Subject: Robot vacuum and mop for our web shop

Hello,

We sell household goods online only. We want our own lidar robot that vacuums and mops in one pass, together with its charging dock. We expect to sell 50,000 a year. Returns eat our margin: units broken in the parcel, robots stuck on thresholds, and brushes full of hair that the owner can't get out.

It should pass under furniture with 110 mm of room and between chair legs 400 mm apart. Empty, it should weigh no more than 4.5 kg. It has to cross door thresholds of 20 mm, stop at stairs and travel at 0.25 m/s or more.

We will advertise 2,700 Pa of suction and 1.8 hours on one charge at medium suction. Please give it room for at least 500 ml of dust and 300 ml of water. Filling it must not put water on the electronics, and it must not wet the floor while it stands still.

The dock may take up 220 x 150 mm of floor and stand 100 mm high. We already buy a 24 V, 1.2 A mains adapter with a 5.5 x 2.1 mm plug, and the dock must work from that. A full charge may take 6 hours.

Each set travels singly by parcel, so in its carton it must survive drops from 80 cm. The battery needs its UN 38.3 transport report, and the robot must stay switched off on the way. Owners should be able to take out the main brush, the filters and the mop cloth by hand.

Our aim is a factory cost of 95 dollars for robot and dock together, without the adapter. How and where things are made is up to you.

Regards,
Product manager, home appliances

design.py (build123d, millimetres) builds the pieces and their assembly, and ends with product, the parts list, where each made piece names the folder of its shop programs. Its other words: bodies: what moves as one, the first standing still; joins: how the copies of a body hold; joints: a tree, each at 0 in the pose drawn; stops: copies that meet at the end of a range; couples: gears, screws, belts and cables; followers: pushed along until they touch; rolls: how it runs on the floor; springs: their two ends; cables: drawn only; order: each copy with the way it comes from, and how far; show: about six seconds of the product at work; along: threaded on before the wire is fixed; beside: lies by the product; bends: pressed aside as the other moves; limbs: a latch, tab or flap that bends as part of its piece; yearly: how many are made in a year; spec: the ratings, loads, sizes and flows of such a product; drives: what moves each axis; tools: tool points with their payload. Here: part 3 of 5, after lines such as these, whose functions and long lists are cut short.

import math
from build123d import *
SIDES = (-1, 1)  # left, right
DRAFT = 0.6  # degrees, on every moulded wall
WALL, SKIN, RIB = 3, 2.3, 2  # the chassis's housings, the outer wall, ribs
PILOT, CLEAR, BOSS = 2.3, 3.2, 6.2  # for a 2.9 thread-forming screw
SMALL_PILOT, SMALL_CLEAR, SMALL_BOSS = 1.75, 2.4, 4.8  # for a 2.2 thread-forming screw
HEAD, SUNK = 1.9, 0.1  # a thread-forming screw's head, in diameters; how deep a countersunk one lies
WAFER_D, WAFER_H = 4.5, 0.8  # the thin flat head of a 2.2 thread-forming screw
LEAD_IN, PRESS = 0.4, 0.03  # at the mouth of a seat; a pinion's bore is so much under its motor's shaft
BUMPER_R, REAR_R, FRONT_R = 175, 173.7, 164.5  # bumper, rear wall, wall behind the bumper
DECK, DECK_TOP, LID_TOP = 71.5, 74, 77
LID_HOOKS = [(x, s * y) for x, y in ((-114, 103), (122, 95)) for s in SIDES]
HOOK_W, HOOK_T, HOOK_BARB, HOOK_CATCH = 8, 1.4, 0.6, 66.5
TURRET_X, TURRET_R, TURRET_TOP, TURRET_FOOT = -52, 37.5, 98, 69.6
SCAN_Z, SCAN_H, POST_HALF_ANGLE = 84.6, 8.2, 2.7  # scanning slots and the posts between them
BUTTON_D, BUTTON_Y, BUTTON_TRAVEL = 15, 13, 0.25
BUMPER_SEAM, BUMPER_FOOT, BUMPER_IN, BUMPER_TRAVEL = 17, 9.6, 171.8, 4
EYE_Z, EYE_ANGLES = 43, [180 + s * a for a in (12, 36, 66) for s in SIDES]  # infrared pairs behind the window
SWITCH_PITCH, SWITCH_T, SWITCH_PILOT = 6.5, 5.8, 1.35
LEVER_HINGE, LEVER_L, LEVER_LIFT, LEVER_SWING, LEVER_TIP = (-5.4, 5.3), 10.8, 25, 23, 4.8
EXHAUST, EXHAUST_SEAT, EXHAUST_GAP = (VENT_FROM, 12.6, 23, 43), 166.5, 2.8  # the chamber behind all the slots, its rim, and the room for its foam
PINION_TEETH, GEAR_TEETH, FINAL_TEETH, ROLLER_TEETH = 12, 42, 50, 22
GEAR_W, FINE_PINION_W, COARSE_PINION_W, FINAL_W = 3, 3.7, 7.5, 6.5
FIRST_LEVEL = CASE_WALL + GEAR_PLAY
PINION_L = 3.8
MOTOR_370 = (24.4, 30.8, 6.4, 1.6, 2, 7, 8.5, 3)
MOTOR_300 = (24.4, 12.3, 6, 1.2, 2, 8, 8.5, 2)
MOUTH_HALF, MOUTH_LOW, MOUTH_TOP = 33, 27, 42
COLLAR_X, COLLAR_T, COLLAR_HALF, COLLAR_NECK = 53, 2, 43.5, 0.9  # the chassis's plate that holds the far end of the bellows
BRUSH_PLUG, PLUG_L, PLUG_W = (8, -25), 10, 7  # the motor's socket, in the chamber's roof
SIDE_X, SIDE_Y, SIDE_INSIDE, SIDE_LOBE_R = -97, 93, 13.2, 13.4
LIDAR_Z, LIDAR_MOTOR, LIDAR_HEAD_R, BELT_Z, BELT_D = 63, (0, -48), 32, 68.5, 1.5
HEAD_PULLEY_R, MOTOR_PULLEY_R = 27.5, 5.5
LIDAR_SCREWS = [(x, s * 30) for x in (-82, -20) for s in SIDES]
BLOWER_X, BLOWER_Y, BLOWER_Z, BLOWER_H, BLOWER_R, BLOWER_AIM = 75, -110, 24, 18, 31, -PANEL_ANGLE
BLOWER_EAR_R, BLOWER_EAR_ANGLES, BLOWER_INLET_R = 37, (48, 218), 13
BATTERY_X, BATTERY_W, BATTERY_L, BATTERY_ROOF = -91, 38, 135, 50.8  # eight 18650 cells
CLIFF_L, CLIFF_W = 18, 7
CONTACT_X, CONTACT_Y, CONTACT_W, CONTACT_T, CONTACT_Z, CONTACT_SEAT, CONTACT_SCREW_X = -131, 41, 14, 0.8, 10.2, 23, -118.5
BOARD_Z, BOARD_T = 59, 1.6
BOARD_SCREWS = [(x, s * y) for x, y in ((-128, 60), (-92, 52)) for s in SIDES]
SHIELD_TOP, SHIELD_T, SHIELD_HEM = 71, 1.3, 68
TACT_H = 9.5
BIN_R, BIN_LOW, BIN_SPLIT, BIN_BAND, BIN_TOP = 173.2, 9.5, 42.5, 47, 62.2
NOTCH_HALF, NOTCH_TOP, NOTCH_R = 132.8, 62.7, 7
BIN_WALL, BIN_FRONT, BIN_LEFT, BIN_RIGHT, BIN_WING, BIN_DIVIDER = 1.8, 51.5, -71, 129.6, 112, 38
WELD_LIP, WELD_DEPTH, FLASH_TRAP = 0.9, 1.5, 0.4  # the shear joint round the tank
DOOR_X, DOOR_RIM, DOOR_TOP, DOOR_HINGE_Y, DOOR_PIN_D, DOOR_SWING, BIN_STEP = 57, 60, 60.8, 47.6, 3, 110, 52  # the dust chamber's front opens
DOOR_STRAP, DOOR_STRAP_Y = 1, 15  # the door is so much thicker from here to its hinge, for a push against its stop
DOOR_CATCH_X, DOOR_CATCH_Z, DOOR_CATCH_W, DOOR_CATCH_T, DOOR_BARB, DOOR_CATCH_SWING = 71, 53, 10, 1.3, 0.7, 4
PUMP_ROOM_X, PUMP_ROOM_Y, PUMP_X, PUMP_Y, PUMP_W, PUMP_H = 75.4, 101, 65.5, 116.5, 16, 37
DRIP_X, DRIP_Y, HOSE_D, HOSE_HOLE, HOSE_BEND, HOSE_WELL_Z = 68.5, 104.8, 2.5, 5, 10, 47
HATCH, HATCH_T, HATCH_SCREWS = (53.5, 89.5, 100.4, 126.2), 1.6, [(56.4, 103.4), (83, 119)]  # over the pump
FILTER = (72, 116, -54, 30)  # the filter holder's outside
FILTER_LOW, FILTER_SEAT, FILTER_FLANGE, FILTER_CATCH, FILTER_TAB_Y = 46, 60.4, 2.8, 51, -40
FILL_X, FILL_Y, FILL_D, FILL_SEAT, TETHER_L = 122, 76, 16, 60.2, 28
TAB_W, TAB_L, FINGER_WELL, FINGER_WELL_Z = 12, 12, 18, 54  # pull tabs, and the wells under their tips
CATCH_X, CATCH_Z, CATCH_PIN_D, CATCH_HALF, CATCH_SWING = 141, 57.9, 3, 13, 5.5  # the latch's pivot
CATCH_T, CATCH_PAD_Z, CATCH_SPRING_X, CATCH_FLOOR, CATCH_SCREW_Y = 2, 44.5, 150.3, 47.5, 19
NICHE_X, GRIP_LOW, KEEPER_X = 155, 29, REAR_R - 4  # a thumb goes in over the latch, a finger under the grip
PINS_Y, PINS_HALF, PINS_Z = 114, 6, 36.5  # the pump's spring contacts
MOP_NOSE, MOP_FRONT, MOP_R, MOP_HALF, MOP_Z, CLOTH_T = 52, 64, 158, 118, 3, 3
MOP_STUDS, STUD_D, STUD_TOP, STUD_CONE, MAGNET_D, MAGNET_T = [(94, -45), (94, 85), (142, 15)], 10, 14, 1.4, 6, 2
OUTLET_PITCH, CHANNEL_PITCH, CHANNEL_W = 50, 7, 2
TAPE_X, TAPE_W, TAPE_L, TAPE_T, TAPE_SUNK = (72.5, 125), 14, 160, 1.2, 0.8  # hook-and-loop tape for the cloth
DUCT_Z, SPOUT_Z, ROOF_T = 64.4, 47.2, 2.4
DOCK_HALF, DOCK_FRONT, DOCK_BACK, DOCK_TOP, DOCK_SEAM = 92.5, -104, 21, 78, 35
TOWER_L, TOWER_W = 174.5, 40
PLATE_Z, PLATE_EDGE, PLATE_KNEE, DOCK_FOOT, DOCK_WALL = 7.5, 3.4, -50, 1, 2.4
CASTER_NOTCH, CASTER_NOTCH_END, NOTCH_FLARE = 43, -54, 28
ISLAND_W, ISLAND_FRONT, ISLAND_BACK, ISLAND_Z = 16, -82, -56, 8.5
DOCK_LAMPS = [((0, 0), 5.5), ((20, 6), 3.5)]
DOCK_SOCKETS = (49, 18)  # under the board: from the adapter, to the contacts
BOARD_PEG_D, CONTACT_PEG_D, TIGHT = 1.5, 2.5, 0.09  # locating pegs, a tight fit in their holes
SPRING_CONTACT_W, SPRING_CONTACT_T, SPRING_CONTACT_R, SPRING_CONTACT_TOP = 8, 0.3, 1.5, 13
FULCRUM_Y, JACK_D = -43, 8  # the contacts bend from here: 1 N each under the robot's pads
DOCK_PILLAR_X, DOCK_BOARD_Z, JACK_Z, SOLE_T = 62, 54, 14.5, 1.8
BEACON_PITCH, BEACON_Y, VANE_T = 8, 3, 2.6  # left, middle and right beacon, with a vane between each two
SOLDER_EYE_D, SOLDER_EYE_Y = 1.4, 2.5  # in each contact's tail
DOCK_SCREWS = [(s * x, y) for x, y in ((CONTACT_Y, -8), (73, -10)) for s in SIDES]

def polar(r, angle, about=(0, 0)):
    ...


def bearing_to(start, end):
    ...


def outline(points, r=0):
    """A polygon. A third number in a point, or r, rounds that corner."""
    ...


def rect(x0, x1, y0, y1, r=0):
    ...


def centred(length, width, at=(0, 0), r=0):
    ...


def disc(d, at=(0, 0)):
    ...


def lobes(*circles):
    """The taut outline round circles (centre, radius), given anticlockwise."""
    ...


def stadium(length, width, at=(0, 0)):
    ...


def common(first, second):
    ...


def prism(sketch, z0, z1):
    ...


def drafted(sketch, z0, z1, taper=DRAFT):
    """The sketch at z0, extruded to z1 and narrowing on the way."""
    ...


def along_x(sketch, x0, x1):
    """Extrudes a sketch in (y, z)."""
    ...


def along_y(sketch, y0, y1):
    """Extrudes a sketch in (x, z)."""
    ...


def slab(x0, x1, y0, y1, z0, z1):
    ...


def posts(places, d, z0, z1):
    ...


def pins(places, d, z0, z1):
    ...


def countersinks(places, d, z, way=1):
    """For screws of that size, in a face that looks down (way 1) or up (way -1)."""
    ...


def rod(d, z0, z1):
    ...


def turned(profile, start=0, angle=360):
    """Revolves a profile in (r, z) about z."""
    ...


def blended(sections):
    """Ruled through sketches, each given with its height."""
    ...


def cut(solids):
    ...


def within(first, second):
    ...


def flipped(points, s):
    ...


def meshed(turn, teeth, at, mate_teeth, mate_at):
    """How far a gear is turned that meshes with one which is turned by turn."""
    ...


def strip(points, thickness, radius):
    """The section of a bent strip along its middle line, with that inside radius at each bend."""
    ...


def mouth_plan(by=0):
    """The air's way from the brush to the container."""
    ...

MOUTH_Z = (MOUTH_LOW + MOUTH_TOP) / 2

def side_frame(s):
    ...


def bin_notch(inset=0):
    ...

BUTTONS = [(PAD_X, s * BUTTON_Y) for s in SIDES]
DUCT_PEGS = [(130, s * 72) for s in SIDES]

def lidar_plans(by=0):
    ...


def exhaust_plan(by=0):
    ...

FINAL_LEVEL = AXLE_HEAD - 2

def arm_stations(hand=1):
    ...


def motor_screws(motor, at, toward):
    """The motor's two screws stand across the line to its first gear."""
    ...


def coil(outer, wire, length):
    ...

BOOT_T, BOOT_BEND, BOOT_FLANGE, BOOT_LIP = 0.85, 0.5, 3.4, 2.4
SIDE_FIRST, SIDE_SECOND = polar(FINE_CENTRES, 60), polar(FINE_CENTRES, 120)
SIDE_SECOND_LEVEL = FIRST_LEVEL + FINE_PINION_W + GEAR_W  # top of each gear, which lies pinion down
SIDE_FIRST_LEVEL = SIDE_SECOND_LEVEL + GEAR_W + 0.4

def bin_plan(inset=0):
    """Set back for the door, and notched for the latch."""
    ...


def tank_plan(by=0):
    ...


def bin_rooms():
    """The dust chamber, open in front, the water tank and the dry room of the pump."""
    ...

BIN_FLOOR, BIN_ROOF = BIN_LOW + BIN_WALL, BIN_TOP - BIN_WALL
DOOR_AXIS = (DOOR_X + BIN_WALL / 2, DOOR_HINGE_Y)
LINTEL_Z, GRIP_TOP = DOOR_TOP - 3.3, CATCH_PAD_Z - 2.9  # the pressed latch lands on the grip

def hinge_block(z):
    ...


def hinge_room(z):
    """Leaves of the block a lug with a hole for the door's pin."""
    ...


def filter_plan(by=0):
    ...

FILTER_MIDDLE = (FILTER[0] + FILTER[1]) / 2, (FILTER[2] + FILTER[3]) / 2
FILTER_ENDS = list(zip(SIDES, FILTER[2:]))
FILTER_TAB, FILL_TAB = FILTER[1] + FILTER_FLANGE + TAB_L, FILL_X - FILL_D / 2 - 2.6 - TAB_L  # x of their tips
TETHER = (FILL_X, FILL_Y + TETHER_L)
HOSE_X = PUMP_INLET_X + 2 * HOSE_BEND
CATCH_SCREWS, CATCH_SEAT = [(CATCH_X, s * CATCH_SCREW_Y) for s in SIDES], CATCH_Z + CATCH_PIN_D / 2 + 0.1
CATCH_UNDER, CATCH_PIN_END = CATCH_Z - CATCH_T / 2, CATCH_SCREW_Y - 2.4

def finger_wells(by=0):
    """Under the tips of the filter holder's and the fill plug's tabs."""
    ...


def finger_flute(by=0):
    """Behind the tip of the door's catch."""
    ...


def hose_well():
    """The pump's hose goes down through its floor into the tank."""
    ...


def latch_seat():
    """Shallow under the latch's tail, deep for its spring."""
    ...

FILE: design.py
def make_container_top():
    """Its lip round the tank is a shear joint for the ultrasonic weld. It is drawn as welded; before, it is 0.3 wider"""
    inside, w, fill, (x0, x1, y0, y1) = BIN_ROOF + 0.5, BIN_WALL, [(FILL_X, FILL_Y)], HATCH
    hatch_seat, rib_y, slot = BIN_TOP - HATCH_T, BIN_LEFT - 0.2 - DOOR_BARB, CATCH_PIN_D / 2 + 0.1
    with BuildPart() as top:
        add(within(drafted(bin_plan(0.3), BIN_SPLIT, BIN_TOP + 1), along_x(bin_notch(NOTCH_TOP - BIN_TOP), 0, 200)))
        add([drafted(bin_plan(), BIN_SPLIT, BIN_BAND), hinge_block(BIN_TOP)])
        cut([*[within(drafted(room, BIN_SPLIT, BIN_TOP), along_x(bin_notch(NOTCH_TOP - BIN_ROOF), 0, 200)) for room in bin_rooms()], *hinge_room(BIN_ROOF)])
        add(prism(tank_plan(WELD_LIP), BIN_SPLIT - WELD_DEPTH, BIN_SPLIT) - prism(tank_plan(), BIN_SPLIT - WELD_DEPTH, BIN_SPLIT))
        y = BIN_LEFT + w
        tongue = outline([(y - 1, BIN_SPLIT), (y + 0.15, BIN_SPLIT), (y + 0.5, BIN_SPLIT - 2), (y + 1.3, BIN_SPLIT - 2), (y + 1.6, BIN_ROOF - 6), (y + 1.6, inside), (y - 0.2, inside)])
        add([within(along_x(tongue, x - 1, x + 1), drafted(centred(1.8, 12, (x, y)), inside, BIN_SPLIT - 3)) for x in (68, 104)])  # locate the dust chamber's side in the tub
        # the doorway's lintel, the ramp that lifts the filter's gasket, and the rib for the door's catch
        add([along_y(outline([(DOOR_RIM + 0.45, LINTEL_Z), (DOOR_RIM + 2.1, LINTEL_Z), (DOOR_RIM + 2.2, BIN_ROOF - 1), (DOOR_RIM + 6.5, inside), (DOOR_RIM + 0.5, inside)]), y - 0.5, BIN_DIVIDER + 0.5),
             drafted(outline([(DOOR_CATCH_X - 5, BIN_LEFT + 0.8), (DOOR_CATCH_X - 1, rib_y), (DOOR_CATCH_X, rib_y), (DOOR_CATCH_X, BIN_LEFT + 0.8)]), BIN_SPLIT, DOOR_CATCH_Z + DOOR_CATCH_W / 2 + 1),
             drafted(finger_flute(w), inside, BIN_BAND - w)])
        cut([along_y(outline([(DOOR_RIM - 1, DOOR_TOP - 0.2), (DOOR_RIM + 6, BIN_TOP + 0.05), (DOOR_RIM - 1, BIN_TOP + 0.05)]), FILTER[2] - 7, FILTER[3] + 7), drafted(finger_flute(), BIN_BAND, BIN_TOP + 1, -DRAFT)])
        # sunk seats for the filter holder and the fill plug
        add([drafted(filter_plan(4.8), inside, FILTER_SEAT - w), *[drafted(centred(HOOK_W + 1, w, (FILTER_MIDDLE[0], end + s * 3.8)), inside, FILTER_CATCH) for s, end in FILTER_ENDS],
             *posts(fill, FILL_D + 9.6, inside, FILL_SEAT - 2), prism(plug_plan(w + 0.4), FILL_SEAT - w, inside),
             *posts([TETHER], 7.6, inside, FILL_SEAT - 6.2), *[drafted(well, inside, FINGER_WELL_Z - w) for well in finger_wells(w + 0.1)]])
        cut([prism(filter_plan(FILTER_FLANGE + 0.2), FILTER_SEAT, BIN_TOP), prism(filter_plan(0.2), FILTER_SEAT - w, BIN_TOP),
             *[prism(centred(HOOK_W + 0.6, 3, (FILTER_MIDDLE[0], end + s * 1.5)), FILTER_CATCH, BIN_TOP) for s, end in FILTER_ENDS],
             prism(rect(FILTER[1], FILTER_TAB, FILTER_TAB_Y - TAB_W / 2 - 0.2, FILTER_TAB_Y + TAB_W / 2 + 0.2), FILTER_SEAT, BIN_TOP), prism(plug_plan(0.4), FILL_SEAT, BIN_TOP),
             *pins(fill, FILL_D, FILL_SEAT - 2, BIN_TOP), *pins([TETHER], 4, FILL_SEAT - 4.4, BIN_TOP), *[drafted(well, FINGER_WELL_Z, BIN_TOP, -DRAFT) for well in finger_wells()]])
        # the pump's hatch and the hose's well
        add([slab(x0 - 0.9, x1 + w, y0 - w, y1 + w, hatch_seat - w, inside), drafted(rect(PUMP_ROOM_X + 0.6, HOSE_X + 7.6, PUMP_ROOM_Y - w - 0.3, DRIP_Y + 6.3), inside, HOSE_WELL_Z - w)])
        cut([prism(rect(*HATCH, 2), hatch_seat, BIN_TOP), slab(x0 + 1.1, PUMP_ROOM_X - 0.2, y0 + 1.6, y1 - 1.2, hatch_seat - w, BIN_TOP), hose_well(), *pins([(HOSE_X, DRIP_Y)], HOSE_HOLE, HOSE_WELL_Z - w, HOSE_WELL_Z)])
        add(posts(HATCH_SCREWS, SMALL_BOSS, hatch_seat, hatch_seat - 7))
        cut(pins(HATCH_SCREWS, SMALL_PILOT, hatch_seat - 5.6, hatch_seat))
        # the latch's seat, its bearings, the rib that its tail rests on and a peg for its spring
        add([*[drafted(rect(x - w - 0.2, NICHE_X - 0.8, -CATCH_HALF - w - 0.3, CATCH_HALF + w + 0.3), inside, z - w) for x, z in ((CATCH_X - 6.5, CATCH_UNDER - 2), (CATCH_SPRING_X - 4.6, CATCH_FLOOR))],
             *posts(CATCH_SCREWS, 13, inside, CATCH_SEAT - w), *posts(CATCH_SCREWS, SMALL_BOSS, inside, CATCH_SEAT - 7.6), drafted(centred(2 * (slot + w), 2 * CATCH_SCREW_Y - 1, (CATCH_X, 0)), inside, CATCH_Z - slot - w)])
        cut([*latch_seat(), *pins(CATCH_SCREWS, 9.6, CATCH_SEAT, BIN_TOP), *pins(CATCH_SCREWS, SMALL_PILOT, CATCH_SEAT - 6.2, BIN_TOP),
             along_y(lobes(((CATCH_X, CATCH_Z + 0.05), slot - 0.04), ((CATCH_X, BIN_TOP + 2), slot + 0.04)), -CATCH_PIN_END - 0.2, CATCH_PIN_END + 0.2)])
        add([prism(centred(1.6, 16, (CATCH_X - 4.5, 0)), CATCH_UNDER - 2, CATCH_UNDER), *pins([(CATCH_SPRING_X, 0)], LATCH_PEG_D, CATCH_FLOOR, CATCH_FLOOR + 1.6)])
    return top.part


def make_pump_cover():
    """Its peg holds the pump down"""
    x0, x1, y0, y1 = HATCH
    with BuildPart() as cover:
        add([prism(rect(x0 + 0.15, x1 - 0.15, y0 + 0.15, y1 - 0.15, 2), BIN_TOP - HATCH_T, BIN_TOP), *posts([(PUMP_X, PUMP_Y)], 2.6, BIN_TOP - HATCH_T, BIN_FLOOR + PUMP_H)])
        cut([*pins(HATCH_SCREWS, SMALL_CLEAR, BIN_TOP - HATCH_T, BIN_TOP), *countersinks(HATCH_SCREWS, 2.2, BIN_TOP, -1)])
    return cover.part


DOOR_BACK, DOOR_CATCH_Y, DOOR_SEAL_T = DOOR_X + BIN_WALL, BIN_LEFT - 1, 2  # the catch's inner face; the foam is squeezed by 20 to 40%
SILL_HALF, SILL_T, SILL_TIP, SILL_PLAY = 28, 1.4, 1, 0.2  # the inlet's sill reaches into the bellows and keeps its neck down in the chassis's plate when the brush rises


def make_dust_door():
    """The dust chamber's whole front, with the inlet, its sill and two ribs. It swings on two pins; its catch is prised off with a fingertip"""
    low, shoulder, edge, half, tip = BIN_LOW + 0.2, DOOR_HINGE_Y - 4.8, DOOR_CATCH_Y - DOOR_CATCH_T - 0.3, DOOR_CATCH_W / 2, DOOR_CATCH_X + 9
    face = outline([(BIN_LEFT, low), (shoulder, low), (shoulder, BIN_FLOOR + 0.1), (DOOR_HINGE_Y, BIN_FLOOR + 0.1), (DOOR_HINGE_Y, BIN_ROOF - 0.2), (shoulder, BIN_ROOF - 0.2), (shoulder, DOOR_TOP),
                    (edge, DOOR_TOP, 1), (edge, DOOR_CATCH_Z - half), (BIN_LEFT, DOOR_CATCH_Z - half - 3)])
    barb = outline([(DOOR_CATCH_X - 0.05, DOOR_CATCH_Y - 0.5), (DOOR_CATCH_X - 0.05, BIN_LEFT - 0.2), (DOOR_CATCH_X + 0.8, BIN_LEFT - 0.2), (DOOR_CATCH_X + 4.5, DOOR_CATCH_Y - 0.5)])
    strap = rect(DOOR_STRAP_Y, DOOR_HINGE_Y, BIN_FLOOR + 0.1, BIN_ROOF - 0.2) - Pos(0, MOUTH_Z) * mouth_plan(BOOT_LIP + 1.8)
    under = MOUTH_LOW + SILL_PLAY
    sill = outline([(DOOR_BACK, MOUTH_LOW), (DOOR_X, MOUTH_LOW), (COLLAR_X, under, 0.4), (COLLAR_X, under + SILL_TIP, 0.4), (DOOR_X, MOUTH_LOW + SILL_T), (DOOR_BACK, MOUTH_LOW + SILL_T)])
    with BuildPart() as door:
        add([along_x(face, DOOR_X, DOOR_BACK), along_x(strap.face(), DOOR_X - DOOR_STRAP, DOOR_X), *pins([DOOR_AXIS], DOOR_PIN_D, low, BIN_TOP - 0.2), prism(barb, DOOR_CATCH_Z - half + 0.5, DOOR_CATCH_Z + half - 0.5),
             Plane.YZ * drafted(rect(edge, DOOR_CATCH_Y, DOOR_CATCH_Z - half, DOOR_CATCH_Z + half), DOOR_BACK, tip),
             *[Plane.YZ * drafted(rect(BIN_LEFT + 5, BIN_DIVIDER - 3, z - 0.7, z + 0.7), DOOR_BACK, DOOR_BACK + 7) for z in (BIN_FLOOR + 3.3, DOOR_TOP - 5.8)]])
        cut(Pos(Z=MOUTH_Z) * along_x(mouth_plan(), DOOR_X, DOOR_BACK))
        add(within(along_y(sill, -MOUTH_HALF, MOUTH_HALF), Plane.YZ * drafted(centred(2 * SILL_HALF, 10, (0, MOUTH_LOW)), DOOR_BACK, COLLAR_X)))
    return door.part


def make_door_seal():
    return flat(rect(BIN_LEFT, BIN_DIVIDER + 2.5, BIN_LOW + 0.2, DOOR_TOP - 0.4, 1) - rect(BIN_LEFT + 3.5, BIN_DIVIDER - 1, BIN_FLOOR + 1.6, DOOR_TOP - 4, 1), DOOR_SEAL_T)


FILTER_FLOOR, FILTER_BARB, BEAD_Z, BEAD_L = FILTER_LOW + 1.4, 0.7, 55, 10


def bead_slots(reach=0):
    """In the holder's long walls, for the beads of the HEPA cartridge."""
    return [along_x(centred(BEAD_L + 1, 2.4, (FILTER_MIDDLE[1], BEAD_Z)), x - s * 2, x + s * (1 + reach)) for s, x in zip(SIDES, FILTER[:2])]


def hook_lane():
    """The width of the filter holder's hooks, with its draft."""
    return drafted(centred(HOOK_W, 200, FILTER_MIDDLE), FILTER_SEAT, FILTER_LOW)


def make_filter_holder():
    """It clicks in with a hook at each end, and lifts out by its tab with its filters. Its rim is chamfered for the gasket"""
    x0, x1, y0, y1 = FILTER
    third, barb = (y1 - y0 - 6) / 3, FILTER_CATCH + 0.2 - FILTER_BARB
    hook = [(0, FILTER_SEAT), (0.1, FILTER_CATCH + 0.1), (FILTER_BARB, barb), (FILTER_BARB, barb - 0.3), (-0.2, barb - 2.3), (-0.9, barb - 2.3), (-1.1, FILTER_SEAT)]
    with BuildPart() as holder:
        add([prism(filter_plan(FILTER_FLANGE), FILTER_SEAT, BIN_TOP), drafted(filter_plan(), FILTER_SEAT, FILTER_LOW),
             prism(rect(x1 - 1, FILTER_TAB, FILTER_TAB_Y - TAB_W / 2, FILTER_TAB_Y + TAB_W / 2, 2.5), FILTER_SEAT, BIN_TOP),
             *[within(along_x(outline([(end + s * (FILTER_FLANGE + u), z) for u, z in hook]), x0, x1), hook_lane()) for s, end in FILTER_ENDS]])
        cut([drafted(filter_plan(-1.5), BIN_TOP, FILTER_FLOOR), blended([(filter_plan(-1.7), BIN_TOP - 0.9), (filter_plan(0.5), BIN_TOP)]), *bead_slots(),
             *[prism(rect(x0 + 4, x1 - 4, y0 + 4 + k * third, y0 + 2 + (k + 1) * third, 2), FILTER_LOW, FILTER_FLOOR) for k in range(3)]])
    return holder.part


MESH_T, SPONGE_T, HEPA_T = 0.5, 3, 10.5
HEPA_Z = FILTER_FLOOR + MESH_T + SPONGE_T


def flat(sketch, thickness):
    with BuildPart() as sheet:
        extrude(sketch, thickness, dir=(0, 0, 1))
    return sheet.part


def make_mesh_filter():
    return flat(filter_plan(-1.7), MESH_T)


def make_sponge_filter():
    return flat(filter_plan(-1.7), SPONGE_T)


def make_hepa_filter():
    """Two beads on its frame click into the holder; a ribbon pulls it out."""
    x0, x1, y0, y1 = FILTER
    count = 18
    step = (y1 - y0 - 7) / 2 / count
    pleats = [(y0 + 3.5 + k * step, 0.6 + (HEPA_T - 2.4) * (k % 2)) for k in range(2 * count + 1)]
    with BuildPart() as hepa:
        add(prism(filter_plan(-1.65), 0, HEPA_T))
        bead = BEAD_Z - HEPA_Z
        add([along_y(outline([(x - s * 1.8, bead - 1.1), (x - s * 1.1, bead + 0.4), (x - s * 1.8, bead + 1.1)]), FILTER_MIDDLE[1] - BEAD_L / 2, FILTER_MIDDLE[1] + BEAD_L / 2) for s, x in zip(SIDES, (x0, x1))])
        cut(prism(rect(x0 + 3.6, x1 - 3.6, y0 + 3.6, y1 - 3.6), 0, HEPA_T))
        add(along_x(outline(pleats + [(y, z + 1.2) for y, z in pleats[::-1]]), x0 + 3.5, x1 - 3.5))
        add(prism(centred(10, 16, (FILTER_MIDDLE[0], y1 - 10.4)), HEPA_T, HEPA_T + 0.2))
    return hepa.part


FLAP_T, FLAP_H, FLAP_W = 0.5, 25, 2 * MOUTH_HALF + 6


def make_inlet_flap():
    """Suction lifts it"""
    return flat(centred(FLAP_W, FLAP_H, r=2), FLAP_T)


def plug_plan(by=0):
    """The plug's flange, with its pull tab and its tether."""
    return (disc(FILL_D + 5.2 + 2 * by, (FILL_X, FILL_Y)) + rect(FILL_TAB - by, FILL_X, FILL_Y - TAB_W / 2 - by, FILL_Y + TAB_W / 2 + by, 3)
            + centred(4 + 2 * by, TETHER_L, (FILL_X, FILL_Y + TETHER_L / 2)) + disc(7.6 + 2 * by, TETHER)).face()


def make_fill_plug():
    """Its bead catches under the seat, and its pinhole lets air in as the pump draws. A stud ties it to the tank"""
    r = FILL_D / 2
    with BuildPart() as plug:
        add([prism(plug_plan(), 0, 1.8), *pins([TETHER], 4.4, -4, 0), Pos(FILL_X, FILL_Y) * turned([(r - 1.6, 0), (r - 1.5, -4), (r - 0.4, -4), (r + 0.5, -2.6), (r + 0.2, -2.05), (r + 0.2, 0)])])
        cut(pins([(FILL_X, FILL_Y)], 0.8, 0, 1.8))
    return plug.part


CATCH_END, LATCH_PEG_D = BIN_R - 1.2, 4.6


def latch_body(z):
    """The latch's outline, drafted from its pivot's level to z."""
    return drafted(rect(CATCH_X - 5.5, CATCH_END, 0.2 - CATCH_HALF, CATCH_HALF - 0.2), CATCH_Z, z)


def make_container_latch():
    """A lever: the thumb presses its pad down, and its two teeth clear the keeper. They stand above the pivot, so that a pull draws them in"""
    over, step, pad, tooth, inner = CATCH_UNDER + CATCH_T, NICHE_X + 1.9, CATCH_PAD_Z + CATCH_T, NOTCH_TOP + 2.2, CATCH_HALF - 2.5
    side_view = outline([(CATCH_X - 7, CATCH_UNDER), (step, CATCH_UNDER), (step + 0.15, CATCH_PAD_Z), (180, CATCH_PAD_Z), (180, CATCH_Z), (KEEPER_X - 0.1, CATCH_Z), (KEEPER_X - 0.2, NOTCH_TOP - 0.7),
                         (KEEPER_X - 0.6, tooth), (KEEPER_X - 1.9, tooth), (KEEPER_X - 8.4, NOTCH_TOP - 1), (CATCH_X + 4, over), (CATCH_X - 7, over)])
    between = outline([(CATCH_X, over), (step + CATCH_T - 0.15, over), (step + CATCH_T, pad), (180, pad), (180, tooth + 1), (CATCH_X, tooth + 1)])
    with BuildPart() as latch:
        add(within(along_y(side_view, -20, 20), latch_body(CATCH_PAD_Z) + latch_body(tooth)))
        cut(within(along_y(between, -20, 20), drafted(rect(CATCH_X - 2, 182, -inner, inner), pad, tooth + 1, -DRAFT)))
        add([along_y(disc(CATCH_PIN_D, (CATCH_X, CATCH_Z)), -CATCH_PIN_END, CATCH_PIN_END), *pins([(CATCH_SPRING_X, 0)], LATCH_PEG_D, CATCH_UNDER - 1.4, CATCH_UNDER)])
    return latch.part


LATCH_SPRING_D, LATCH_SPRING_WIRE, LATCH_SPRING_COILS, LATCH_SPRING_FREE = 7.5, 0.7, 4, 14  # 8 N, which is 3 N at the pad


def make_latch_spring():
    return coil(LATCH_SPRING_D, LATCH_SPRING_WIRE, CATCH_UNDER - CATCH_FLOOR)


def mop_plan(inset=0, front=MOP_FRONT):
    plan = common(disc(2 * (MOP_R - inset)), rect(front + inset, 200, inset - MOP_HALF, MOP_HALF - inset))
    return plan.fillet_2d(5 - inset, plan.vertices().filter_by(lambda v: abs(v.Y) > 1))


OUTLETS = [(DRIP_X + 2 * CHANNEL_PITCH, k * OUTLET_PITCH / 2) for k in (-3, -1, 1, 3)]


def mop_channels(width):
    """From the pump's drip to the middle, then halved twice: the ways to all four outlets are equally long."""
    first, second, third = (DRIP_X + k * CHANNEL_PITCH for k in range(3))
    runs = [(first, first, 0, DRIP_Y), (first, second, 0, 0), (second, second, -OUTLET_PITCH, OUTLET_PITCH)]
    runs += [run for y in (-OUTLET_PITCH, OUTLET_PITCH) for run in ((second, third, y, y), (third, third, y - OUTLET_PITCH / 2, y + OUTLET_PITCH / 2))]
    return (centred(width + 2, width + 2, (DRIP_X, DRIP_Y)) + [rect(x0 - width / 2, x1 + width / 2, y0 - width / 2, y1 + width / 2) for x0, x1, y0, y1 in runs]).face()

def make_mop_plate():
    """Its front is a ramp, and the tub roofs its channels. Its coned studs find their holes and take the drag, their magnets its weight"""
    floor, r = MOP_Z + 2.4, STUD_D / 2 - 0.1

    def behind_ramp(by):
        return along_y(outline([(MOP_NOSE + by, BIN_LOW + 1), (MOP_NOSE + by, BIN_LOW - 1), (MOP_FRONT + by, MOP_Z), (200, MOP_Z), (200, BIN_LOW + 1)]), -200, 200)

    with BuildPart() as plate:
        add(within(drafted(mop_plan(0, MOP_NOSE), BIN_LOW, MOP_Z), behind_ramp(0)))
        cut(within(drafted(mop_plan(2.2, MOP_NOSE), BIN_LOW, floor), behind_ramp(5)))
        add([drafted(mop_channels(CHANNEL_W + 3), floor, BIN_LOW), *[Pos(*at) * turned([(0, floor), (r, floor), (r - 0.08, STUD_TOP - STUD_CONE), (r - 0.9, STUD_TOP), (0, STUD_TOP)]) for at in MOP_STUDS]])
        cut([drafted(mop_channels(CHANNEL_W), floor, BIN_LOW, -DRAFT), *pins(OUTLETS, 1.5, MOP_Z, floor), *pins(MOP_STUDS, MAGNET_D + 0.15, STUD_TOP - MAGNET_T, STUD_TOP),
             *posts(MOP_STUDS, STUD_D - 4, MOP_Z, STUD_TOP - MAGNET_T - 1.8), *[prism(centred(TAPE_W + 0.4, TAPE_L + 0.4, (x, 0)), MOP_Z, MOP_Z + TAPE_SUNK) for x in TAPE_X]])
    return plate.part


def make_hook_tape():
    return flat(centred(TAPE_W, TAPE_L), TAPE_T)


def make_mop_cloth():
    return flat(mop_plan(), CLOTH_T)


def duct_plan(inset=0):
    x0, x1, y0, y1 = FILTER
    return outline([(x0 - 7 + inset, y1 + 7 - inset), (x0 - 7 + inset, y0 - 30), (BLOWER_X - 20 + inset, BLOWER_Y), (BLOWER_X - 20 + inset, BLOWER_Y - 20 + inset), (BLOWER_X + 22 - inset, BLOWER_Y - 20 + inset),
                    (x1 + 7 - inset, y0 - 7), (x1 + 7 - inset, y1 + 7 - inset)], 6 - inset)


def make_air_duct():
    """Roofs the container's bay, and leads the air from the filter to the blower's inlet"""
    spout, floor, roof_top = [(BLOWER_X, BLOWER_Y)], DUCT_Z + 1.8, DUCT_Z + ROOF_T
    with BuildPart() as duct:
        add(prism(common(disc(2 * (REAR_R - 4.4)), rect(BIN_FRONT - 1, 200, -134, 134)), DUCT_Z, roof_top))
        add([drafted(duct_plan(), roof_top, DECK), *posts(spout, 2 * BLOWER_INLET_R + 5, DUCT_Z, SPOUT_Z)])
        add([drafted(rect(56, 110, y - 0.9, y + 0.9), z0, z1) for y in (48, 80, 112) for z0, z1 in ((DUCT_Z, NOTCH_TOP), (roof_top, DECK))])  # hold the container down
        add([drafted(rect(136, 137.8, -80, 80), roof_top, DECK), *posts(DUCT_PEGS, 3.1, roof_top, DECK + 2)])
        cut([drafted(duct_plan(2), DECK, floor), *posts(spout, 2 * BLOWER_INLET_R + 0.6, floor, SPOUT_Z), prism(filter_plan(-2), DUCT_Z, floor),
             prism(rect(NICHE_X + 3, 180, -CATCH_HALF - 2, CATCH_HALF + 2), DUCT_Z, roof_top), *[prism(centred(12, 9, at, 2), DUCT_Z, roof_top) for at in LID_HOOKS[2:]]])
    return duct.part


FOAM_T, EXHAUST_FOAM_T, BATTERY_FOAM_T = 3, 4, 1.2  # free; each is squeezed by about 30%


def make_filter_gasket():
    return flat(filter_plan(4) - filter_plan(-2), FOAM_T)


def make_blower_gasket():
    return flat(disc(2 * BLOWER_INLET_R + 8) - disc(2 * BLOWER_INLET_R), FOAM_T)


def make_exhaust_foam():
    """A frame that seals the blower's flange to the grille."""
    return flat(exhaust_plan(2) - exhaust_plan(-1.5), EXHAUST_FOAM_T)


def make_battery_foam():
    """Keeps the pack from rattling in its bay."""
    return flat(centred(18, 90, r=2), BATTERY_FOAM_T)


# ---- Circuit boards, bare ----

BOARD_HALF = [(-153, 38), (-130, 78), (-66, 78), (-66, 42), (-92, 42)]
BOARD_CORNERS = BOARD_HALF + flipped(BOARD_HALF, -1)[::-1]
DOCK_BOARD_L, DOCK_BOARD_W = 136, 26
SOCKET_PEG_D, SOCKET_PEG_BACK = 3, 4.6  # Molex Micro-Fit 43650
SOCKETS = {  # connector series, the middle of the mouth, and the way that it faces
    "battery": ("Micro-Fit", (-67, 49.5), 0), "power switch": ("Micro-Fit", (-67, 62), 0), "speaker": ("GH", (-67, 72), 0), "blower": ("XH", (-67.6, -69), 0),
    "main brush": ("XH", (-93, -23), 0), "lidar motor": ("GH", (-93, -12), 0), "lidar": ("GH", (-93, 13), 0), "pump": ("GH", (-93, 22), 0),
    "obstacle sensors": ("GH", (-147.1, 46.2), 150), "right bumper switch": ("GH", (-140.6, 57.6), 150), "charging pads": ("PH", (-148, -44.7), 210), "left bumper switch": ("GH", (-142.7, -53.9), 210),
    **{f"{side} {name}": (series, (x, s * 77), s * 90) for s, side in zip(SIDES, ("left", "right")) for name, series, x in (("wheel", "PH", -89), ("side brush", "PH", -104), ("fall sensors", "GH", -117))},
}


def make_main_board():
    with BuildPart() as board:
        add(prism(outline(BOARD_CORNERS, 1.5), 0, BOARD_T))
        cut([*pins(BOARD_SCREWS, CLEAR, 0, BOARD_T), *pins([polar(-SOCKET_PEG_BACK, facing, mouth) for series, mouth, facing in SOCKETS.values() if series == "Micro-Fit"], SOCKET_PEG_D, 0, BOARD_T)])
    return board.part


def shield_notch():
    """Room for the two power plugs."""
    return slab(-82, -62, 40, 68.5, SHIELD_HEM, SHIELD_TOP - SHIELD_T)


def make_board_shield():
    """Keeps water off the main board; the leads pass under its hem"""
    board_top, under = BOARD_Z + BOARD_T, SHIELD_TOP - SHIELD_T
    plan = outline(BOARD_CORNERS, 3)
    with BuildPart() as shield:
        add(drafted(plan, SHIELD_HEM, SHIELD_TOP))
        cut([drafted(Face(plan.outer_wire().offset_2d(-SHIELD_T)), SHIELD_HEM, under), shield_notch()])
        add(posts(BOARD_SCREWS, 8.8, under, board_top))
        cut([*posts(BOARD_SCREWS, 6.3, SHIELD_TOP, board_top + SHIELD_T), *pins(BOARD_SCREWS, CLEAR, board_top, under), *pins(BUTTONS, 5, under, SHIELD_TOP)])
    return shield.part


DOCK_PILLARS = [(s * DOCK_PILLAR_X, 0) for s in SIDES]
BOARD_PEGS, CONTACT_PEGS = [(s * DOCK_PILLAR_X, 4.4) for s in SIDES], [(s * CONTACT_Y, -17) for s in SIDES]


def make_dock_board():
    with BuildPart() as board:
        add(prism(centred(DOCK_BOARD_L, DOCK_BOARD_W, r=1.5), 0, BOARD_T))
        cut([*pins(DOCK_PILLARS, CLEAR, 0, BOARD_T), *pins(BOARD_PEGS, BOARD_PEG_D, 0, BOARD_T)])
    return board.part


# ---- Dock ----

def dock_plan(inset=0):
    half, front, notch = DOCK_HALF - inset, DOCK_FRONT + inset, CASTER_NOTCH / 2 + inset
    right = [(notch, CASTER_NOTCH_END + inset, notch - 0.5), (notch, front + 13, 10), (NOTCH_FLARE + inset, front, 3), (half, front, 13 - inset), (half, DOCK_BACK - inset, 20 - inset)]
    return outline(right + [(-x, y, r) for x, y, r in right[::-1]])


def plate_side(inset=0):
    return along_x(outline([(DOCK_FRONT - 5, 0), (DOCK_BACK + 5, 0), (DOCK_BACK + 5, PLATE_Z - inset), (PLATE_KNEE, PLATE_Z - inset, 120), (DOCK_FRONT - 5, PLATE_EDGE - inset)]), -100, 100)


def tower_plan(inset=0):
    return stadium(TOWER_L - 2 * inset, TOWER_W - 2 * inset)


def island(s, inset=0):
    return rect(s * CONTACT_Y - ISLAND_W / 2 + inset, s * CONTACT_Y + ISLAND_W / 2 - inset, ISLAND_FRONT + inset, ISLAND_BACK - inset, 3.5 - inset)


def jack_hole(reach=0):
    return along_x(disc(JACK_D + 0.1, (0, JACK_Z)), TOWER_L / 2 - 6, DOCK_HALF + reach)


PLATE_UNDER = PLATE_Z - DOCK_WALL
DOCK_SLOT = (DOCK_SOCKETS[1], SOLDER_EYE_Y)  # the plug of the contacts' lead goes up through here


def make_dock_base():
    with BuildPart() as base:
        add(within(drafted(dock_plan(), DOCK_FOOT, 10, 6), plate_side()))
        add([drafted(tower_plan(), PLATE_Z - 1, DOCK_SEAM), drafted(tower_plan(DOCK_WALL + 0.25), DOCK_SEAM - 1, DOCK_SEAM + 3, 1.2), *[drafted(island(s), DOCK_FOOT + 2, ISLAND_Z, 12) for s in SIDES],
             drafted(rect(TOWER_L / 2 - 4, DOCK_HALF - 3, -7, 7), PLATE_Z - 1, JACK_Z + 7)])
        cut([within(drafted(dock_plan(DOCK_WALL), DOCK_FOOT, 10, 6), plate_side(DOCK_WALL)), drafted(tower_plan(DOCK_WALL + 1.5), DOCK_SEAM + 3, PLATE_Z), *[prism(island(s, 2.4), DOCK_FOOT, ISLAND_Z - 1.6) for s in SIDES]])
        add([*posts(DOCK_PILLARS, 12.4, PLATE_Z, DOCK_BOARD_Z), *posts(DOCK_SCREWS, BOSS, PLATE_Z, PLATE_Z + 6),
             *pins(BOARD_PEGS, BOARD_PEG_D + TIGHT, DOCK_BOARD_Z, DOCK_BOARD_Z + BOARD_T), *pins(CONTACT_PEGS, CONTACT_PEG_D + TIGHT, DOCK_FOOT + 0.2, PLATE_UNDER),
             *[drafted(centred(VANE_T, 24.6, (s * BEACON_PITCH / 2, -4.2)), PLATE_Z, DOCK_BOARD_Z - 0.4) for s in SIDES]])
        cut([*posts(DOCK_PILLARS, 8, PLATE_UNDER, DOCK_BOARD_Z - 2), *pins(DOCK_PILLARS, CLEAR, DOCK_BOARD_Z - 2, DOCK_BOARD_Z), *pins(DOCK_SCREWS, PILOT, PLATE_UNDER, PLATE_Z + 6), prism(centred(10, 8, DOCK_SLOT, 2), PLATE_UNDER, PLATE_Z),
             *[prism(centred(SPRING_CONTACT_W + 0.8, 19.6, (s * CONTACT_Y, -69.2), 1), ISLAND_Z - 1.6, ISLAND_Z) for s in SIDES], jack_hole()])
    return base.part


def make_dock_hood():
    """Passes the beacons' infrared; the two holes in its top show the lamps."""
    board_top = DOCK_BOARD_Z + BOARD_T
    with BuildPart() as hood:
        add(drafted(tower_plan(0.3), DOCK_SEAM, DOCK_TOP, 1.2))
        fillet(hood.edges().group_by(Axis.Z)[-1], 0.8)
        cut(drafted(tower_plan(DOCK_WALL + 0.3), DOCK_SEAM, DOCK_TOP - DOCK_WALL, 1.2))
        add(posts(DOCK_PILLARS, BOSS + 0.3, DOCK_TOP - DOCK_WALL, board_top))
        cut([*pins(DOCK_PILLARS, PILOT, board_top, DOCK_TOP - DOCK_WALL - 0.6), *[prism(disc(d, at), DOCK_TOP - DOCK_WALL, DOCK_TOP) for at, d in DOCK_LAMPS]])
    return hood.part


def make_dock_sole():
    """Closes the base, clamps the contacts and leaves their tips room to sink"""
    top = DOCK_FOOT + SOLE_T
    with BuildPart() as sole:
        add(prism(common(dock_plan(DOCK_WALL + 0.4), rect(-100, 100, -82, 30)), DOCK_FOOT, top))
        for at in DOCK_SCREWS:
            seat = PLATE_UNDER - SPRING_CONTACT_T * (abs(at[0]) == CONTACT_Y)
            add(posts([at], 9.4, top, seat))
            cut([*pins([at], 6.2, DOCK_FOOT, seat - 1.4), *pins([at], CLEAR, DOCK_FOOT, seat)])
        add([prism(centred(SPRING_CONTACT_W + 1, 1.6, (s * CONTACT_Y, FULCRUM_Y + 0.9)), top, PLATE_UNDER - SPRING_CONTACT_T) for s in SIDES])
        cut([*pins(CONTACT_PEGS, CONTACT_PEG_D + TIGHT / 2, DOCK_FOOT, top), *[prism(centred(SPRING_CONTACT_W + 2, 40, (s * CONTACT_Y, FULCRUM_Y - 27), 2), DOCK_FOOT, top) for s in SIDES]])
    return sole.part


SPRING_CONTACT_LINE = [(y, z - SPRING_CONTACT_T / 2) for y, z in ((5, PLATE_UNDER), (FULCRUM_Y, PLATE_UNDER), (-60, PLATE_UNDER - 0.9), (-61.7, 9.5), (-66.5, SPRING_CONTACT_TOP),
                                                                 (-71, SPRING_CONTACT_TOP), (-78, 8.4))]


def make_dock_contact():
    with BuildPart() as contact:
        add(along_x(strip(SPRING_CONTACT_LINE, SPRING_CONTACT_T, SPRING_CONTACT_R), -SPRING_CONTACT_W / 2, SPRING_CONTACT_W / 2))
        cut([*pins([(0, DOCK_SCREWS[0][1])], CLEAR, 0, PLATE_Z), *pins([(0, CONTACT_PEGS[0][1])], CONTACT_PEG_D, 0, PLATE_Z), *pins([(0, SOLDER_EYE_Y)], SOLDER_EYE_D, 0, PLATE_Z)])
    return contact.part


def make_dock_foot():
    return flat(disc(12), DOCK_FOOT)


# ---- Bought parts ----

def make_screw(d, length, pointed=True):
    """Pan head with a cross recess; the head bears on z = 0."""
    head, high = (HEAD * d, 0.83 * d) if pointed else ({2: 4, 2.5: 5, 3: 5.6}[d], 0.8 * d)
    tip = [(0.1 * d, -length), (d / 2, 0.8 * d - length)] if pointed else [(0.38 * d, -length), (d / 2, 0.12 * d - length)]
    with BuildPart() as screw:
        add(turned([(0, -length), *tip, (d / 2, 0), (head / 2, 0), (head / 2, 0.5 * high), (0.33 * head, high), (0, high)]))
        cut([Rot(Z=a) * slab(-0.45 * d, 0.45 * d, -0.1 * d, 0.1 * d, 0.45 * high, high) for a in (0, 90)])
    return screw.part


def make_sunk_screw(d, length):
    """Countersunk, thread-forming; the top of its head lies on z = 0."""
    r = HEAD * d / 2
    with BuildPart() as screw:
        add(turned([(0, -length), (0.1 * d, -length), (d / 2, 0.8 * d - length), (d / 2, d / 2 - r), (r, 0), (0, 0)]))
        cut([Rot(Z=a) * slab(-0.4 * d, 0.4 * d, -0.1 * d, 0.1 * d, -0.4 * d, 0) for a in (0, 90)])
    return screw.part


def make_wafer_screw(d, length):
    """Thread-forming, with a thin flat head that bears on z = 0."""
    with BuildPart() as screw:
        add(turned([(0, -length), (0.1 * d, -length), (d / 2, 0.8 * d - length), (d / 2, 0), (WAFER_D / 2, 0), (WAFER_D / 2, WAFER_H), (0, WAFER_H)]))
        cut([Rot(Z=a) * slab(-0.4 * d, 0.4 * d, -0.1 * d, 0.1 * d, WAFER_H - 0.4 * d, WAFER_H) for a in (0, 90)])
    return screw.part


def make_dowel(d, length):
    with BuildPart() as dowel:
        add(rod(d, 0, length))
        chamfer(dowel.edges().filter_by(GeomType.CIRCLE), min(d, length) / 10)
    return dowel.part


def make_ring(bore, outside, length):
    return coil(outside, (outside - bore) / 2, length)


def make_motor(size):
    """Its front face lies on z = 0, the can below."""
    d, length, boss, boss_h, shaft, _, screw_r, screw = size
    with BuildPart() as motor:
        add(turned([(0, boss_h), (boss / 2, boss_h), (boss / 2, 0), (d / 2, 0, 0.9), (d / 2, 2.5 - length), (d / 2 - 0.5, 2.5 - length), (d / 2 - 0.5, -length), (boss / 2, -length), (boss / 2, -length - 1.5), (0, -length - 1.5)]))
        add([slab(s * 0.33 * d - 0.2, s * 0.33 * d + 0.2, -1.2, 1.2, -length - 3, -length) for s in SIDES])  # terminals
        cut([rod(shaft + 0.04, -length - 2, boss_h), *pins([(s * screw_r, 0) for s in SIDES], screw, -5, 0), rod(0.52 * d + 0.6, 4 - length, -4.5)])
    return motor.part


def make_motor_rotor(size, tail=1.5):
    """Armature and plain shaft."""
    d, length, _, _, shaft, shaft_l, _, _ = size
    with BuildPart() as rotor:
        add([rod(shaft, -length - tail, shaft_l), rod(0.52 * d, 4.2 - length, -4.7)])
    return rotor.part


ENCODER_Z = -MOTOR_370[1] - 1.6  # the Hall board sits on the motor's terminals


def make_encoder_board():
    with BuildPart() as board:
        add([rod(23, -1.2, 0), slab(-2, 2, 7.6, 9.2, -4.2, -1.2), slab(-6, 6, -11, -7.6, -4.6, -1.2)])  # board, Hall sensor, socket
        cut([rod(7, -2, 0), *[slab(s * 0.33 * MOTOR_370[0] - 0.2, s * 0.33 * MOTOR_370[0] + 0.2, -1.2, 1.2, -2, 0) for s in SIDES]])
    return board.part


def make_switch_case():
    """Detector switch: the lever lies at +y, with its tip at +x."""
    with BuildPart() as case:
        add([prism(rect(-6.4, 6.4, -1.5, 5, 0.4), 0, SWITCH_T), *[slab(x - 0.25, x + 0.25, -5, -1.5, 2.3, 3.5) for x in (-5.08, 0, 5.08)]])
        cut([*pins([(s * SWITCH_PITCH / 2, 0) for s in SIDES], 2, 0, SWITCH_T), slab(-3.6, -0.25, 1.6, 5, 2.05, 3.75), *pins([LEVER_HINGE], 1.3, 1.2, 4.6)])
    return case.part


def make_switch_lever():
    """With the plunger that follows it."""
    with BuildPart() as lever:
        add([*pins([LEVER_HINGE], 1.2, 1.3, 4.5), Location((*LEVER_HINGE, 0), (0, 0, LEVER_LIFT)) * slab(0, LEVER_L, -0.15, 0.15, 1.3, 4.5), along_y(disc(1.6, (-1.5, SWITCH_T / 2)), 4, 6.8)])
    return lever.part


def make_tact_body():
    with BuildPart() as body:
        add([prism(centred(6, 6), 0, 3.5), *[prism(centred(9, 0.7, (0, s * 2.25)), 0, 0.3) for s in SIDES]])
        cut(rod(3.7, 2.7 - BUTTON_TRAVEL, 4))
    return body.part


def make_tact_stem():
    with BuildPart() as stem:
        add(rod(3.5, 2.7, TACT_H))
        chamfer(stem.edges().group_by(Axis.Z)[-1], 0.15)
    return stem.part


def make_rocker_housing():
    """Its rim seats on z = 0; it tips along y."""
    with BuildPart() as housing:
        add([prism(centred(10.5, 15, r=1), 0, 1.5), prism(centred(8.2, 13.2), -10.5, 0), *[slab(-1.4, 1.4, y - 0.4, y + 0.4, -16.5, -10.5) for y in (0, 5)],
             *[along_x(outline([(s * 6.55, -1.9), (s * 7.3, -1.95), (s * 6.55, -6.8)]), -1.9, 1.9) for s in SIDES]])
        cut([prism(centred(6.8, 11.2), -4, 2), along_x(disc(1.3, (0, 0.75)), -3.85, 3.85)])
    return housing.part


def make_rocker():
    with BuildPart() as rocker:
        add([along_x(common(disc(10.9, (0, 0.75)), outline([(0, 1.8), (6, 4.1), (6, -0.2), (-6, -2.4), (-6, 1.8)])), -3.25, 3.25), along_x(disc(1.2, (0, 0.75)), -3.8, 3.8)])
    return rocker.part


def make_speaker():
    with BuildPart() as speaker:
        add(turned([(0, 1.2), (5, 1.4), (8.4, 0.6), (8.4, 0), (10, 0), (10, 1.6), (8, 2.6), (5, 2.6), (5, 4), (0, 4)]))
    return speaker.part


def make_battery():
    """Eight 18650 cells, two by two by two, in a shrink sleeve; the lead's plug goes into the socket on its end."""
    with BuildPart() as pack:
        add(along_y(centred(BATTERY_W, BATTERY_W, r=9.3), -BATTERY_L / 2, BATTERY_L / 2))
        fillet(pack.faces().filter_by(Axis.Y).edges(), 2)
        add(slab(3.5, 12.5, BATTERY_L / 2, BATTERY_L / 2 + 6, -6, 2))
    return pack.part


def make_cliff_sensor():
    """An infrared emitter and receiver that look down."""
    with BuildPart() as sensor:
        add([prism(centred(CLIFF_L, CLIFF_W), 0, 11), prism(centred(8, 4), 11, 15), *pins([(s * 4, 0) for s in SIDES], 4, -1.8, 0)])
    return sensor.part


def eye_board():
    """A small board with its socket, curved to the bumper's inside."""
    r = BUMPER_IN - 0.26
    return turned([(r - 1.15, EYE_Z - 5), (r + 0.05, EYE_Z - 5), (r - 0.05, EYE_Z + 5), (r - 1.25, EYE_Z + 5)], -2.6, 5.2) + slab(r - 2.6, r - 1, -3, 3, EYE_Z + 1.5, EYE_Z + 4.5)


def make_eye():
    """An infrared emitter and receiver."""
    r = BUMPER_IN - 0.26
    with BuildPart() as eye:
        add([eye_board(), *[along_x(disc(2.4, (s * 1.5, EYE_Z)), r - 0.5, r + 0.9) for s in SIDES]])
    return eye.part


def make_dock_receiver():
    """A demodulating receiver on a board like an infrared pair's."""
    r = BUMPER_IN - 0.26
    with BuildPart() as receiver:
        add([eye_board(), along_x(centred(5, 3.6, (0, EYE_Z), 1), r - 0.5, r + 0.9)])
    return receiver.part


def make_brush_socket():
    """A panel socket with the plug of the motor's lead in it; its rim seats on z = 0."""
    half = PLUG_L / 2
    with BuildPart() as socket:
        add([prism(centred(PLUG_L + 3, PLUG_W + 2), 0, 1.2), prism(centred(PLUG_L, PLUG_W), -9, 3),
             *[along_y(outline([(s * (half - 0.1), -WALL - 0.05), (s * (half + 0.7), -WALL - 0.1), (s * (half - 0.1), -WALL - 4)]), -2, 2) for s in SIDES]])
    return socket.part


LIDAR_BEARING_Z = LIDAR_Z + 3


def make_lidar_base():
    """Plate and spindle."""
    with BuildPart() as base:
        add([*[prism(plan, LIDAR_Z, LIDAR_Z + 2) for plan in lidar_plans()], rod(28, LIDAR_Z, LIDAR_BEARING_Z), rod(25.03, LIDAR_Z, LIDAR_BEARING_Z + 9),
             slab(-30, 8, -22, 22, LIDAR_Z - 1.2, LIDAR_Z), slab(-30, -25, -6, 6, LIDAR_Z - 5.5, LIDAR_Z)])  # its board and socket
        cut([rod(20, LIDAR_Z + 2, 80), *pins([(x - TURRET_X, y) for x, y in LIDAR_SCREWS], CLEAR, LIDAR_Z, LIDAR_Z + 2), *pins([LIDAR_MOTOR], 6.1, LIDAR_Z, LIDAR_Z + 2),
             *pins(motor_screws(MOTOR_300, LIDAR_MOTOR, 90), 2.2, LIDAR_Z, LIDAR_Z + 2)])
    return base.part


def pulley_rim(r):
    return [(r + 0.4, BELT_Z - 1.7), (r + 0.4, BELT_Z - 0.8), (r - BELT_D / 2, BELT_Z - 0.8), (r - BELT_D / 2, BELT_Z + 0.8), (r + 0.4, BELT_Z + 0.8), (r + 0.4, BELT_Z + 1.7)]


def make_lidar_rotor():
    """Pulley, bearing seat and the table for the optics."""
    top = LIDAR_BEARING_Z + 7
    with BuildPart() as rotor:
        add(turned([(18.48, BELT_Z - 1.7), *pulley_rim(HEAD_PULLEY_R), (20.5, BELT_Z + 1.7), (20.5, 76), (LIDAR_HEAD_R, 76), (LIDAR_HEAD_R, 78), (4, 78), (4, 76), (17, 76), (17, top), (18.48, top)]))
    return rotor.part


def lidar_tubes(d, reach):
    """Laser and lens, toed in for triangulation."""
    return [Location((0, y, 0), (0, 0, toe)) * along_x(disc(d, (0, SCAN_Z)), 4, reach) for y, toe in ((-14, 7), (12, 0))]


def make_lidar_hood():
    with BuildPart() as hood:
        add(turned([(LIDAR_HEAD_R, 78), (LIDAR_HEAD_R, 93, 1.5), (0, 93), (0, 91.8), (LIDAR_HEAD_R - 1.2, 91.8), (LIDAR_HEAD_R - 1.2, 78)]))
        cut(lidar_tubes(7, 40))
    return hood.part


def make_lidar_optics():
    with BuildPart() as optics:
        add([slab(5, 16, -19, 18, 78, 89.5), *lidar_tubes(8, 23), slab(-20, 5, -18, 18, 81, 82.2)])
    return optics.part


def make_lidar_pulley():
    with BuildPart() as pulley:
        bore = (MOTOR_300[4] - PRESS) / 2
        add(turned([(bore, BELT_Z - 1.7), *pulley_rim(MOTOR_PULLEY_R), (bore, BELT_Z + 1.7)]))
    return pulley.part


def make_lidar_belt():
    path = lobes(((0, 0), HEAD_PULLEY_R), (LIDAR_MOTOR, MOTOR_PULLEY_R)).outer_wire()
    with BuildPart() as belt:
        with BuildSketch(Plane(path @ 0, z_dir=path % 0)):
            Circle(BELT_D / 2)
        sweep(path=path)
    return belt.part


BLOWER_OUT, BLOWER_U = polar(math.hypot(BLOWER_X, BLOWER_Y), bearing_to((0, 0), (BLOWER_X, BLOWER_Y)) - BLOWER_AIM)  # its place behind the grille
NOZZLE_SIDE, NOZZLE_W, NOZZLE_L = -18, 26, EXHAUST_SEAT - EXHAUST_GAP - BLOWER_OUT


def scroll_plan(inset=0):
    """The scroll is set off the impeller's axis, so that it widens toward its mouth."""
    return disc(2 * (BLOWER_R - inset), (-1.5, 0)), rect(0, NOZZLE_L + inset, NOZZLE_SIDE - NOZZLE_W / 2 + inset + 0.2, NOZZLE_SIDE + NOZZLE_W / 2 - inset)


def make_blower_housing():
    """Scroll with the brushless motor's stator and driver below; its mouth points to +x."""
    ears = [polar(BLOWER_EAR_R, a - BLOWER_AIM) for a in BLOWER_EAR_ANGLES]
    with BuildPart() as housing:
        add([*[prism(plan, 0, BLOWER_H) for plan in scroll_plan()], rod(2 * BLOWER_INLET_R + 6, BLOWER_H, BLOWER_H + 3), rod(30, -8.5, 0), prism(rect(-24, 18, -18, 18, 6), -1.6, 0),
             *[prism(lobes((at, 5), (polar(27, bearing_to((0, 0), at)), 6)), 0, 2) for at in ears], along_x(Pos(-BLOWER_U, -BLOWER_Z) * exhaust_plan(2), NOZZLE_L - 1.5, NOZZLE_L)])
        cut([*[prism(plan, 1.5, BLOWER_H - 1.5) for plan in scroll_plan(1.5)], rod(2 * BLOWER_INLET_R, 2, BLOWER_H + 3), rod(3.04, -7, 2), *pins(ears, 5, 0, 2)])
    return housing.part


def make_impeller():
    with BuildPart() as impeller:
        add([turned([(0, -7), (1.5, -7), (1.5, 2.2), (25, 2.2), (25, 3.2), (6, 3.2), (2.5, 8), (0, 8)]), turned([(BLOWER_INLET_R, 15.8), (25, 11), (25, 10), (BLOWER_INLET_R, 14.8)])])
        vane = along_y(outline([(0, 3), (14.6, 3), (14.6, 10.8), (0, 15.2)]), -0.4, 0.4)
        add([Rot(Z=a) * Location((BLOWER_INLET_R + 0.3, 0, 0), (0, 0, 48)) * vane for a in range(0, 360, 40)])
    return impeller.part


def make_grommet():
    with BuildPart() as grommet:
        add(turned([(1.5, -1.5), (4, -1.5), (4, 0), (2.5, 0), (2.5, 2), (4, 2), (4, 3.5), (1.5, 3.5)]))
    return grommet.part


def make_hose_seal():
    """Its waist is squeezed by 22% and its flanges by 20%."""
    half = [(HOSE_D / 2, BIN_WALL / 2 + 1), (3.75, BIN_WALL / 2 + 1), (3.75, BIN_WALL / 2 - 0.25), (HOSE_HOLE / 2 + 0.35, BIN_WALL / 2 - 0.25)]
    with BuildPart() as seal:
        add(turned(half + flipped(half, -1)[::-1]))
    return seal.part


def make_pump():
    """Peristaltic head on a micro gear motor."""
    with BuildPart() as pump:
        add([prism(centred(PUMP_W, PUMP_W, r=4), 0, 12), prism(common(disc(12), centred(10, 14)), 12, PUMP_H), slab(-6, 6, -14, -7, 3, 10),
             *pins([(DRIP_X - PUMP_X, DRIP_Y - PUMP_Y)], HOSE_D, -BIN_WALL, 3), *pins([(PUMP_X - DRIP_X, DRIP_Y - PUMP_Y)], HOSE_D - 0.5, 10, 14)])  # outlet through the floor, inlet
        cut([rod(11, 2, 10), rod(3.04, 0, 16)])
    return pump.part


def make_pump_rotor():
    with BuildPart() as rotor:
        add([rod(3, 0.3, 15.9), rod(9, 2.1, 3), *pins([polar(3.2, a) for a in (0, 120, 240)], 3, 3, 9)])
    return rotor.part


def make_contact_block(sprung):
    """One half of a two-pole connector; it faces +x from x = 0."""
    with BuildPart() as block:
        add(slab(-3, 0, -PINS_HALF - 0.03, PINS_HALF + 0.03, 0, BIN_SPLIT - PINS_Z))
        add([along_x(disc(1.5, (s * 2.5, 3)), -5.5, 0.5 * sprung) for s in SIDES])
    return block.part


def make_jack():
    """DC socket 5.5 x 2.1, with two barbs that catch behind the wall."""
    r = JACK_D / 2
    with BuildPart() as jack:
        add(turned([(0, -13), (3.2, -13), (3.2, -10.5), (r, -10.5), (r, 0), (5, 0), (5, 2), (2.9, 2), (2.9, -7), (1, -7), (1, 0), (0, 0)]))
        add([along_y(outline([(s * (r - 0.3), -6.45), (s * (r + 0.6), -6.45), (s * (r - 0.3), -10.3)]), -1, 1) for s in SIDES])
    return jack.part


# ---- Places ----

def at(point, z, turn=0, over=False):
    """A place in a frame: turned about its z, and upside down if over."""
    return Location((*point, z), (0, 0, turn)) * Rot(X=180 * over)


def outboard(x, y, z, s):
    """A frame whose Z points to that side."""
    return Plane((x, y, z), x_dir=(1, 0, 0), z_dir=(0, s, 0)).location


def switch_place(x, y, z, tip):
    """A switch on its seat, with its lever toward the nose and the lever's tip to that side."""
    return at((x, y), z, 90) if tip > 0 else at((x, y), z + SWITCH_T, -90, True)


def wheel_train(s):
    """Places of final gear, second gear, first gear and pinion, with their teeth in mesh."""
    second, first, motor = arm_stations(-s)
    second_turn = meshed(0, FINAL_TEETH, (0, 0), PINION_TEETH, second)
    first_turn = meshed(second_turn, GEAR_TEETH, second, PINION_TEETH, first)
    return [ARMS[s] * place for place in (at((0, 0), FINAL_LEVEL), at(second, FIRST_LEVEL + GEAR_W + 0.4, second_turn), at(first, FIRST_LEVEL, first_turn),
                                          at(motor, FIRST_LEVEL - 0.1, meshed(first_turn, GEAR_TEETH, first, PINION_TEETH, motor)))]


def side_train(s):
    turn = SIDE_PARKED[s]
    second_turn = meshed(turn, GEAR_TEETH, (0, 0), PINION_TEETH, SIDE_SECOND)
    first_turn = meshed(second_turn, GEAR_TEETH, SIDE_SECOND, PINION_TEETH, SIDE_FIRST)
    return [side_frame(s) * place for place in (at((0, 0), 0, turn), at(SIDE_SECOND, SIDE_SECOND_LEVEL, second_turn, True), at(SIDE_FIRST, SIDE_FIRST_LEVEL, first_turn, True),
                                                at((0, 0), SIDE_INSIDE - PINION_L - 0.1, meshed(first_turn, GEAR_TEETH, SIDE_FIRST, PINION_TEETH, (0, 0))))]
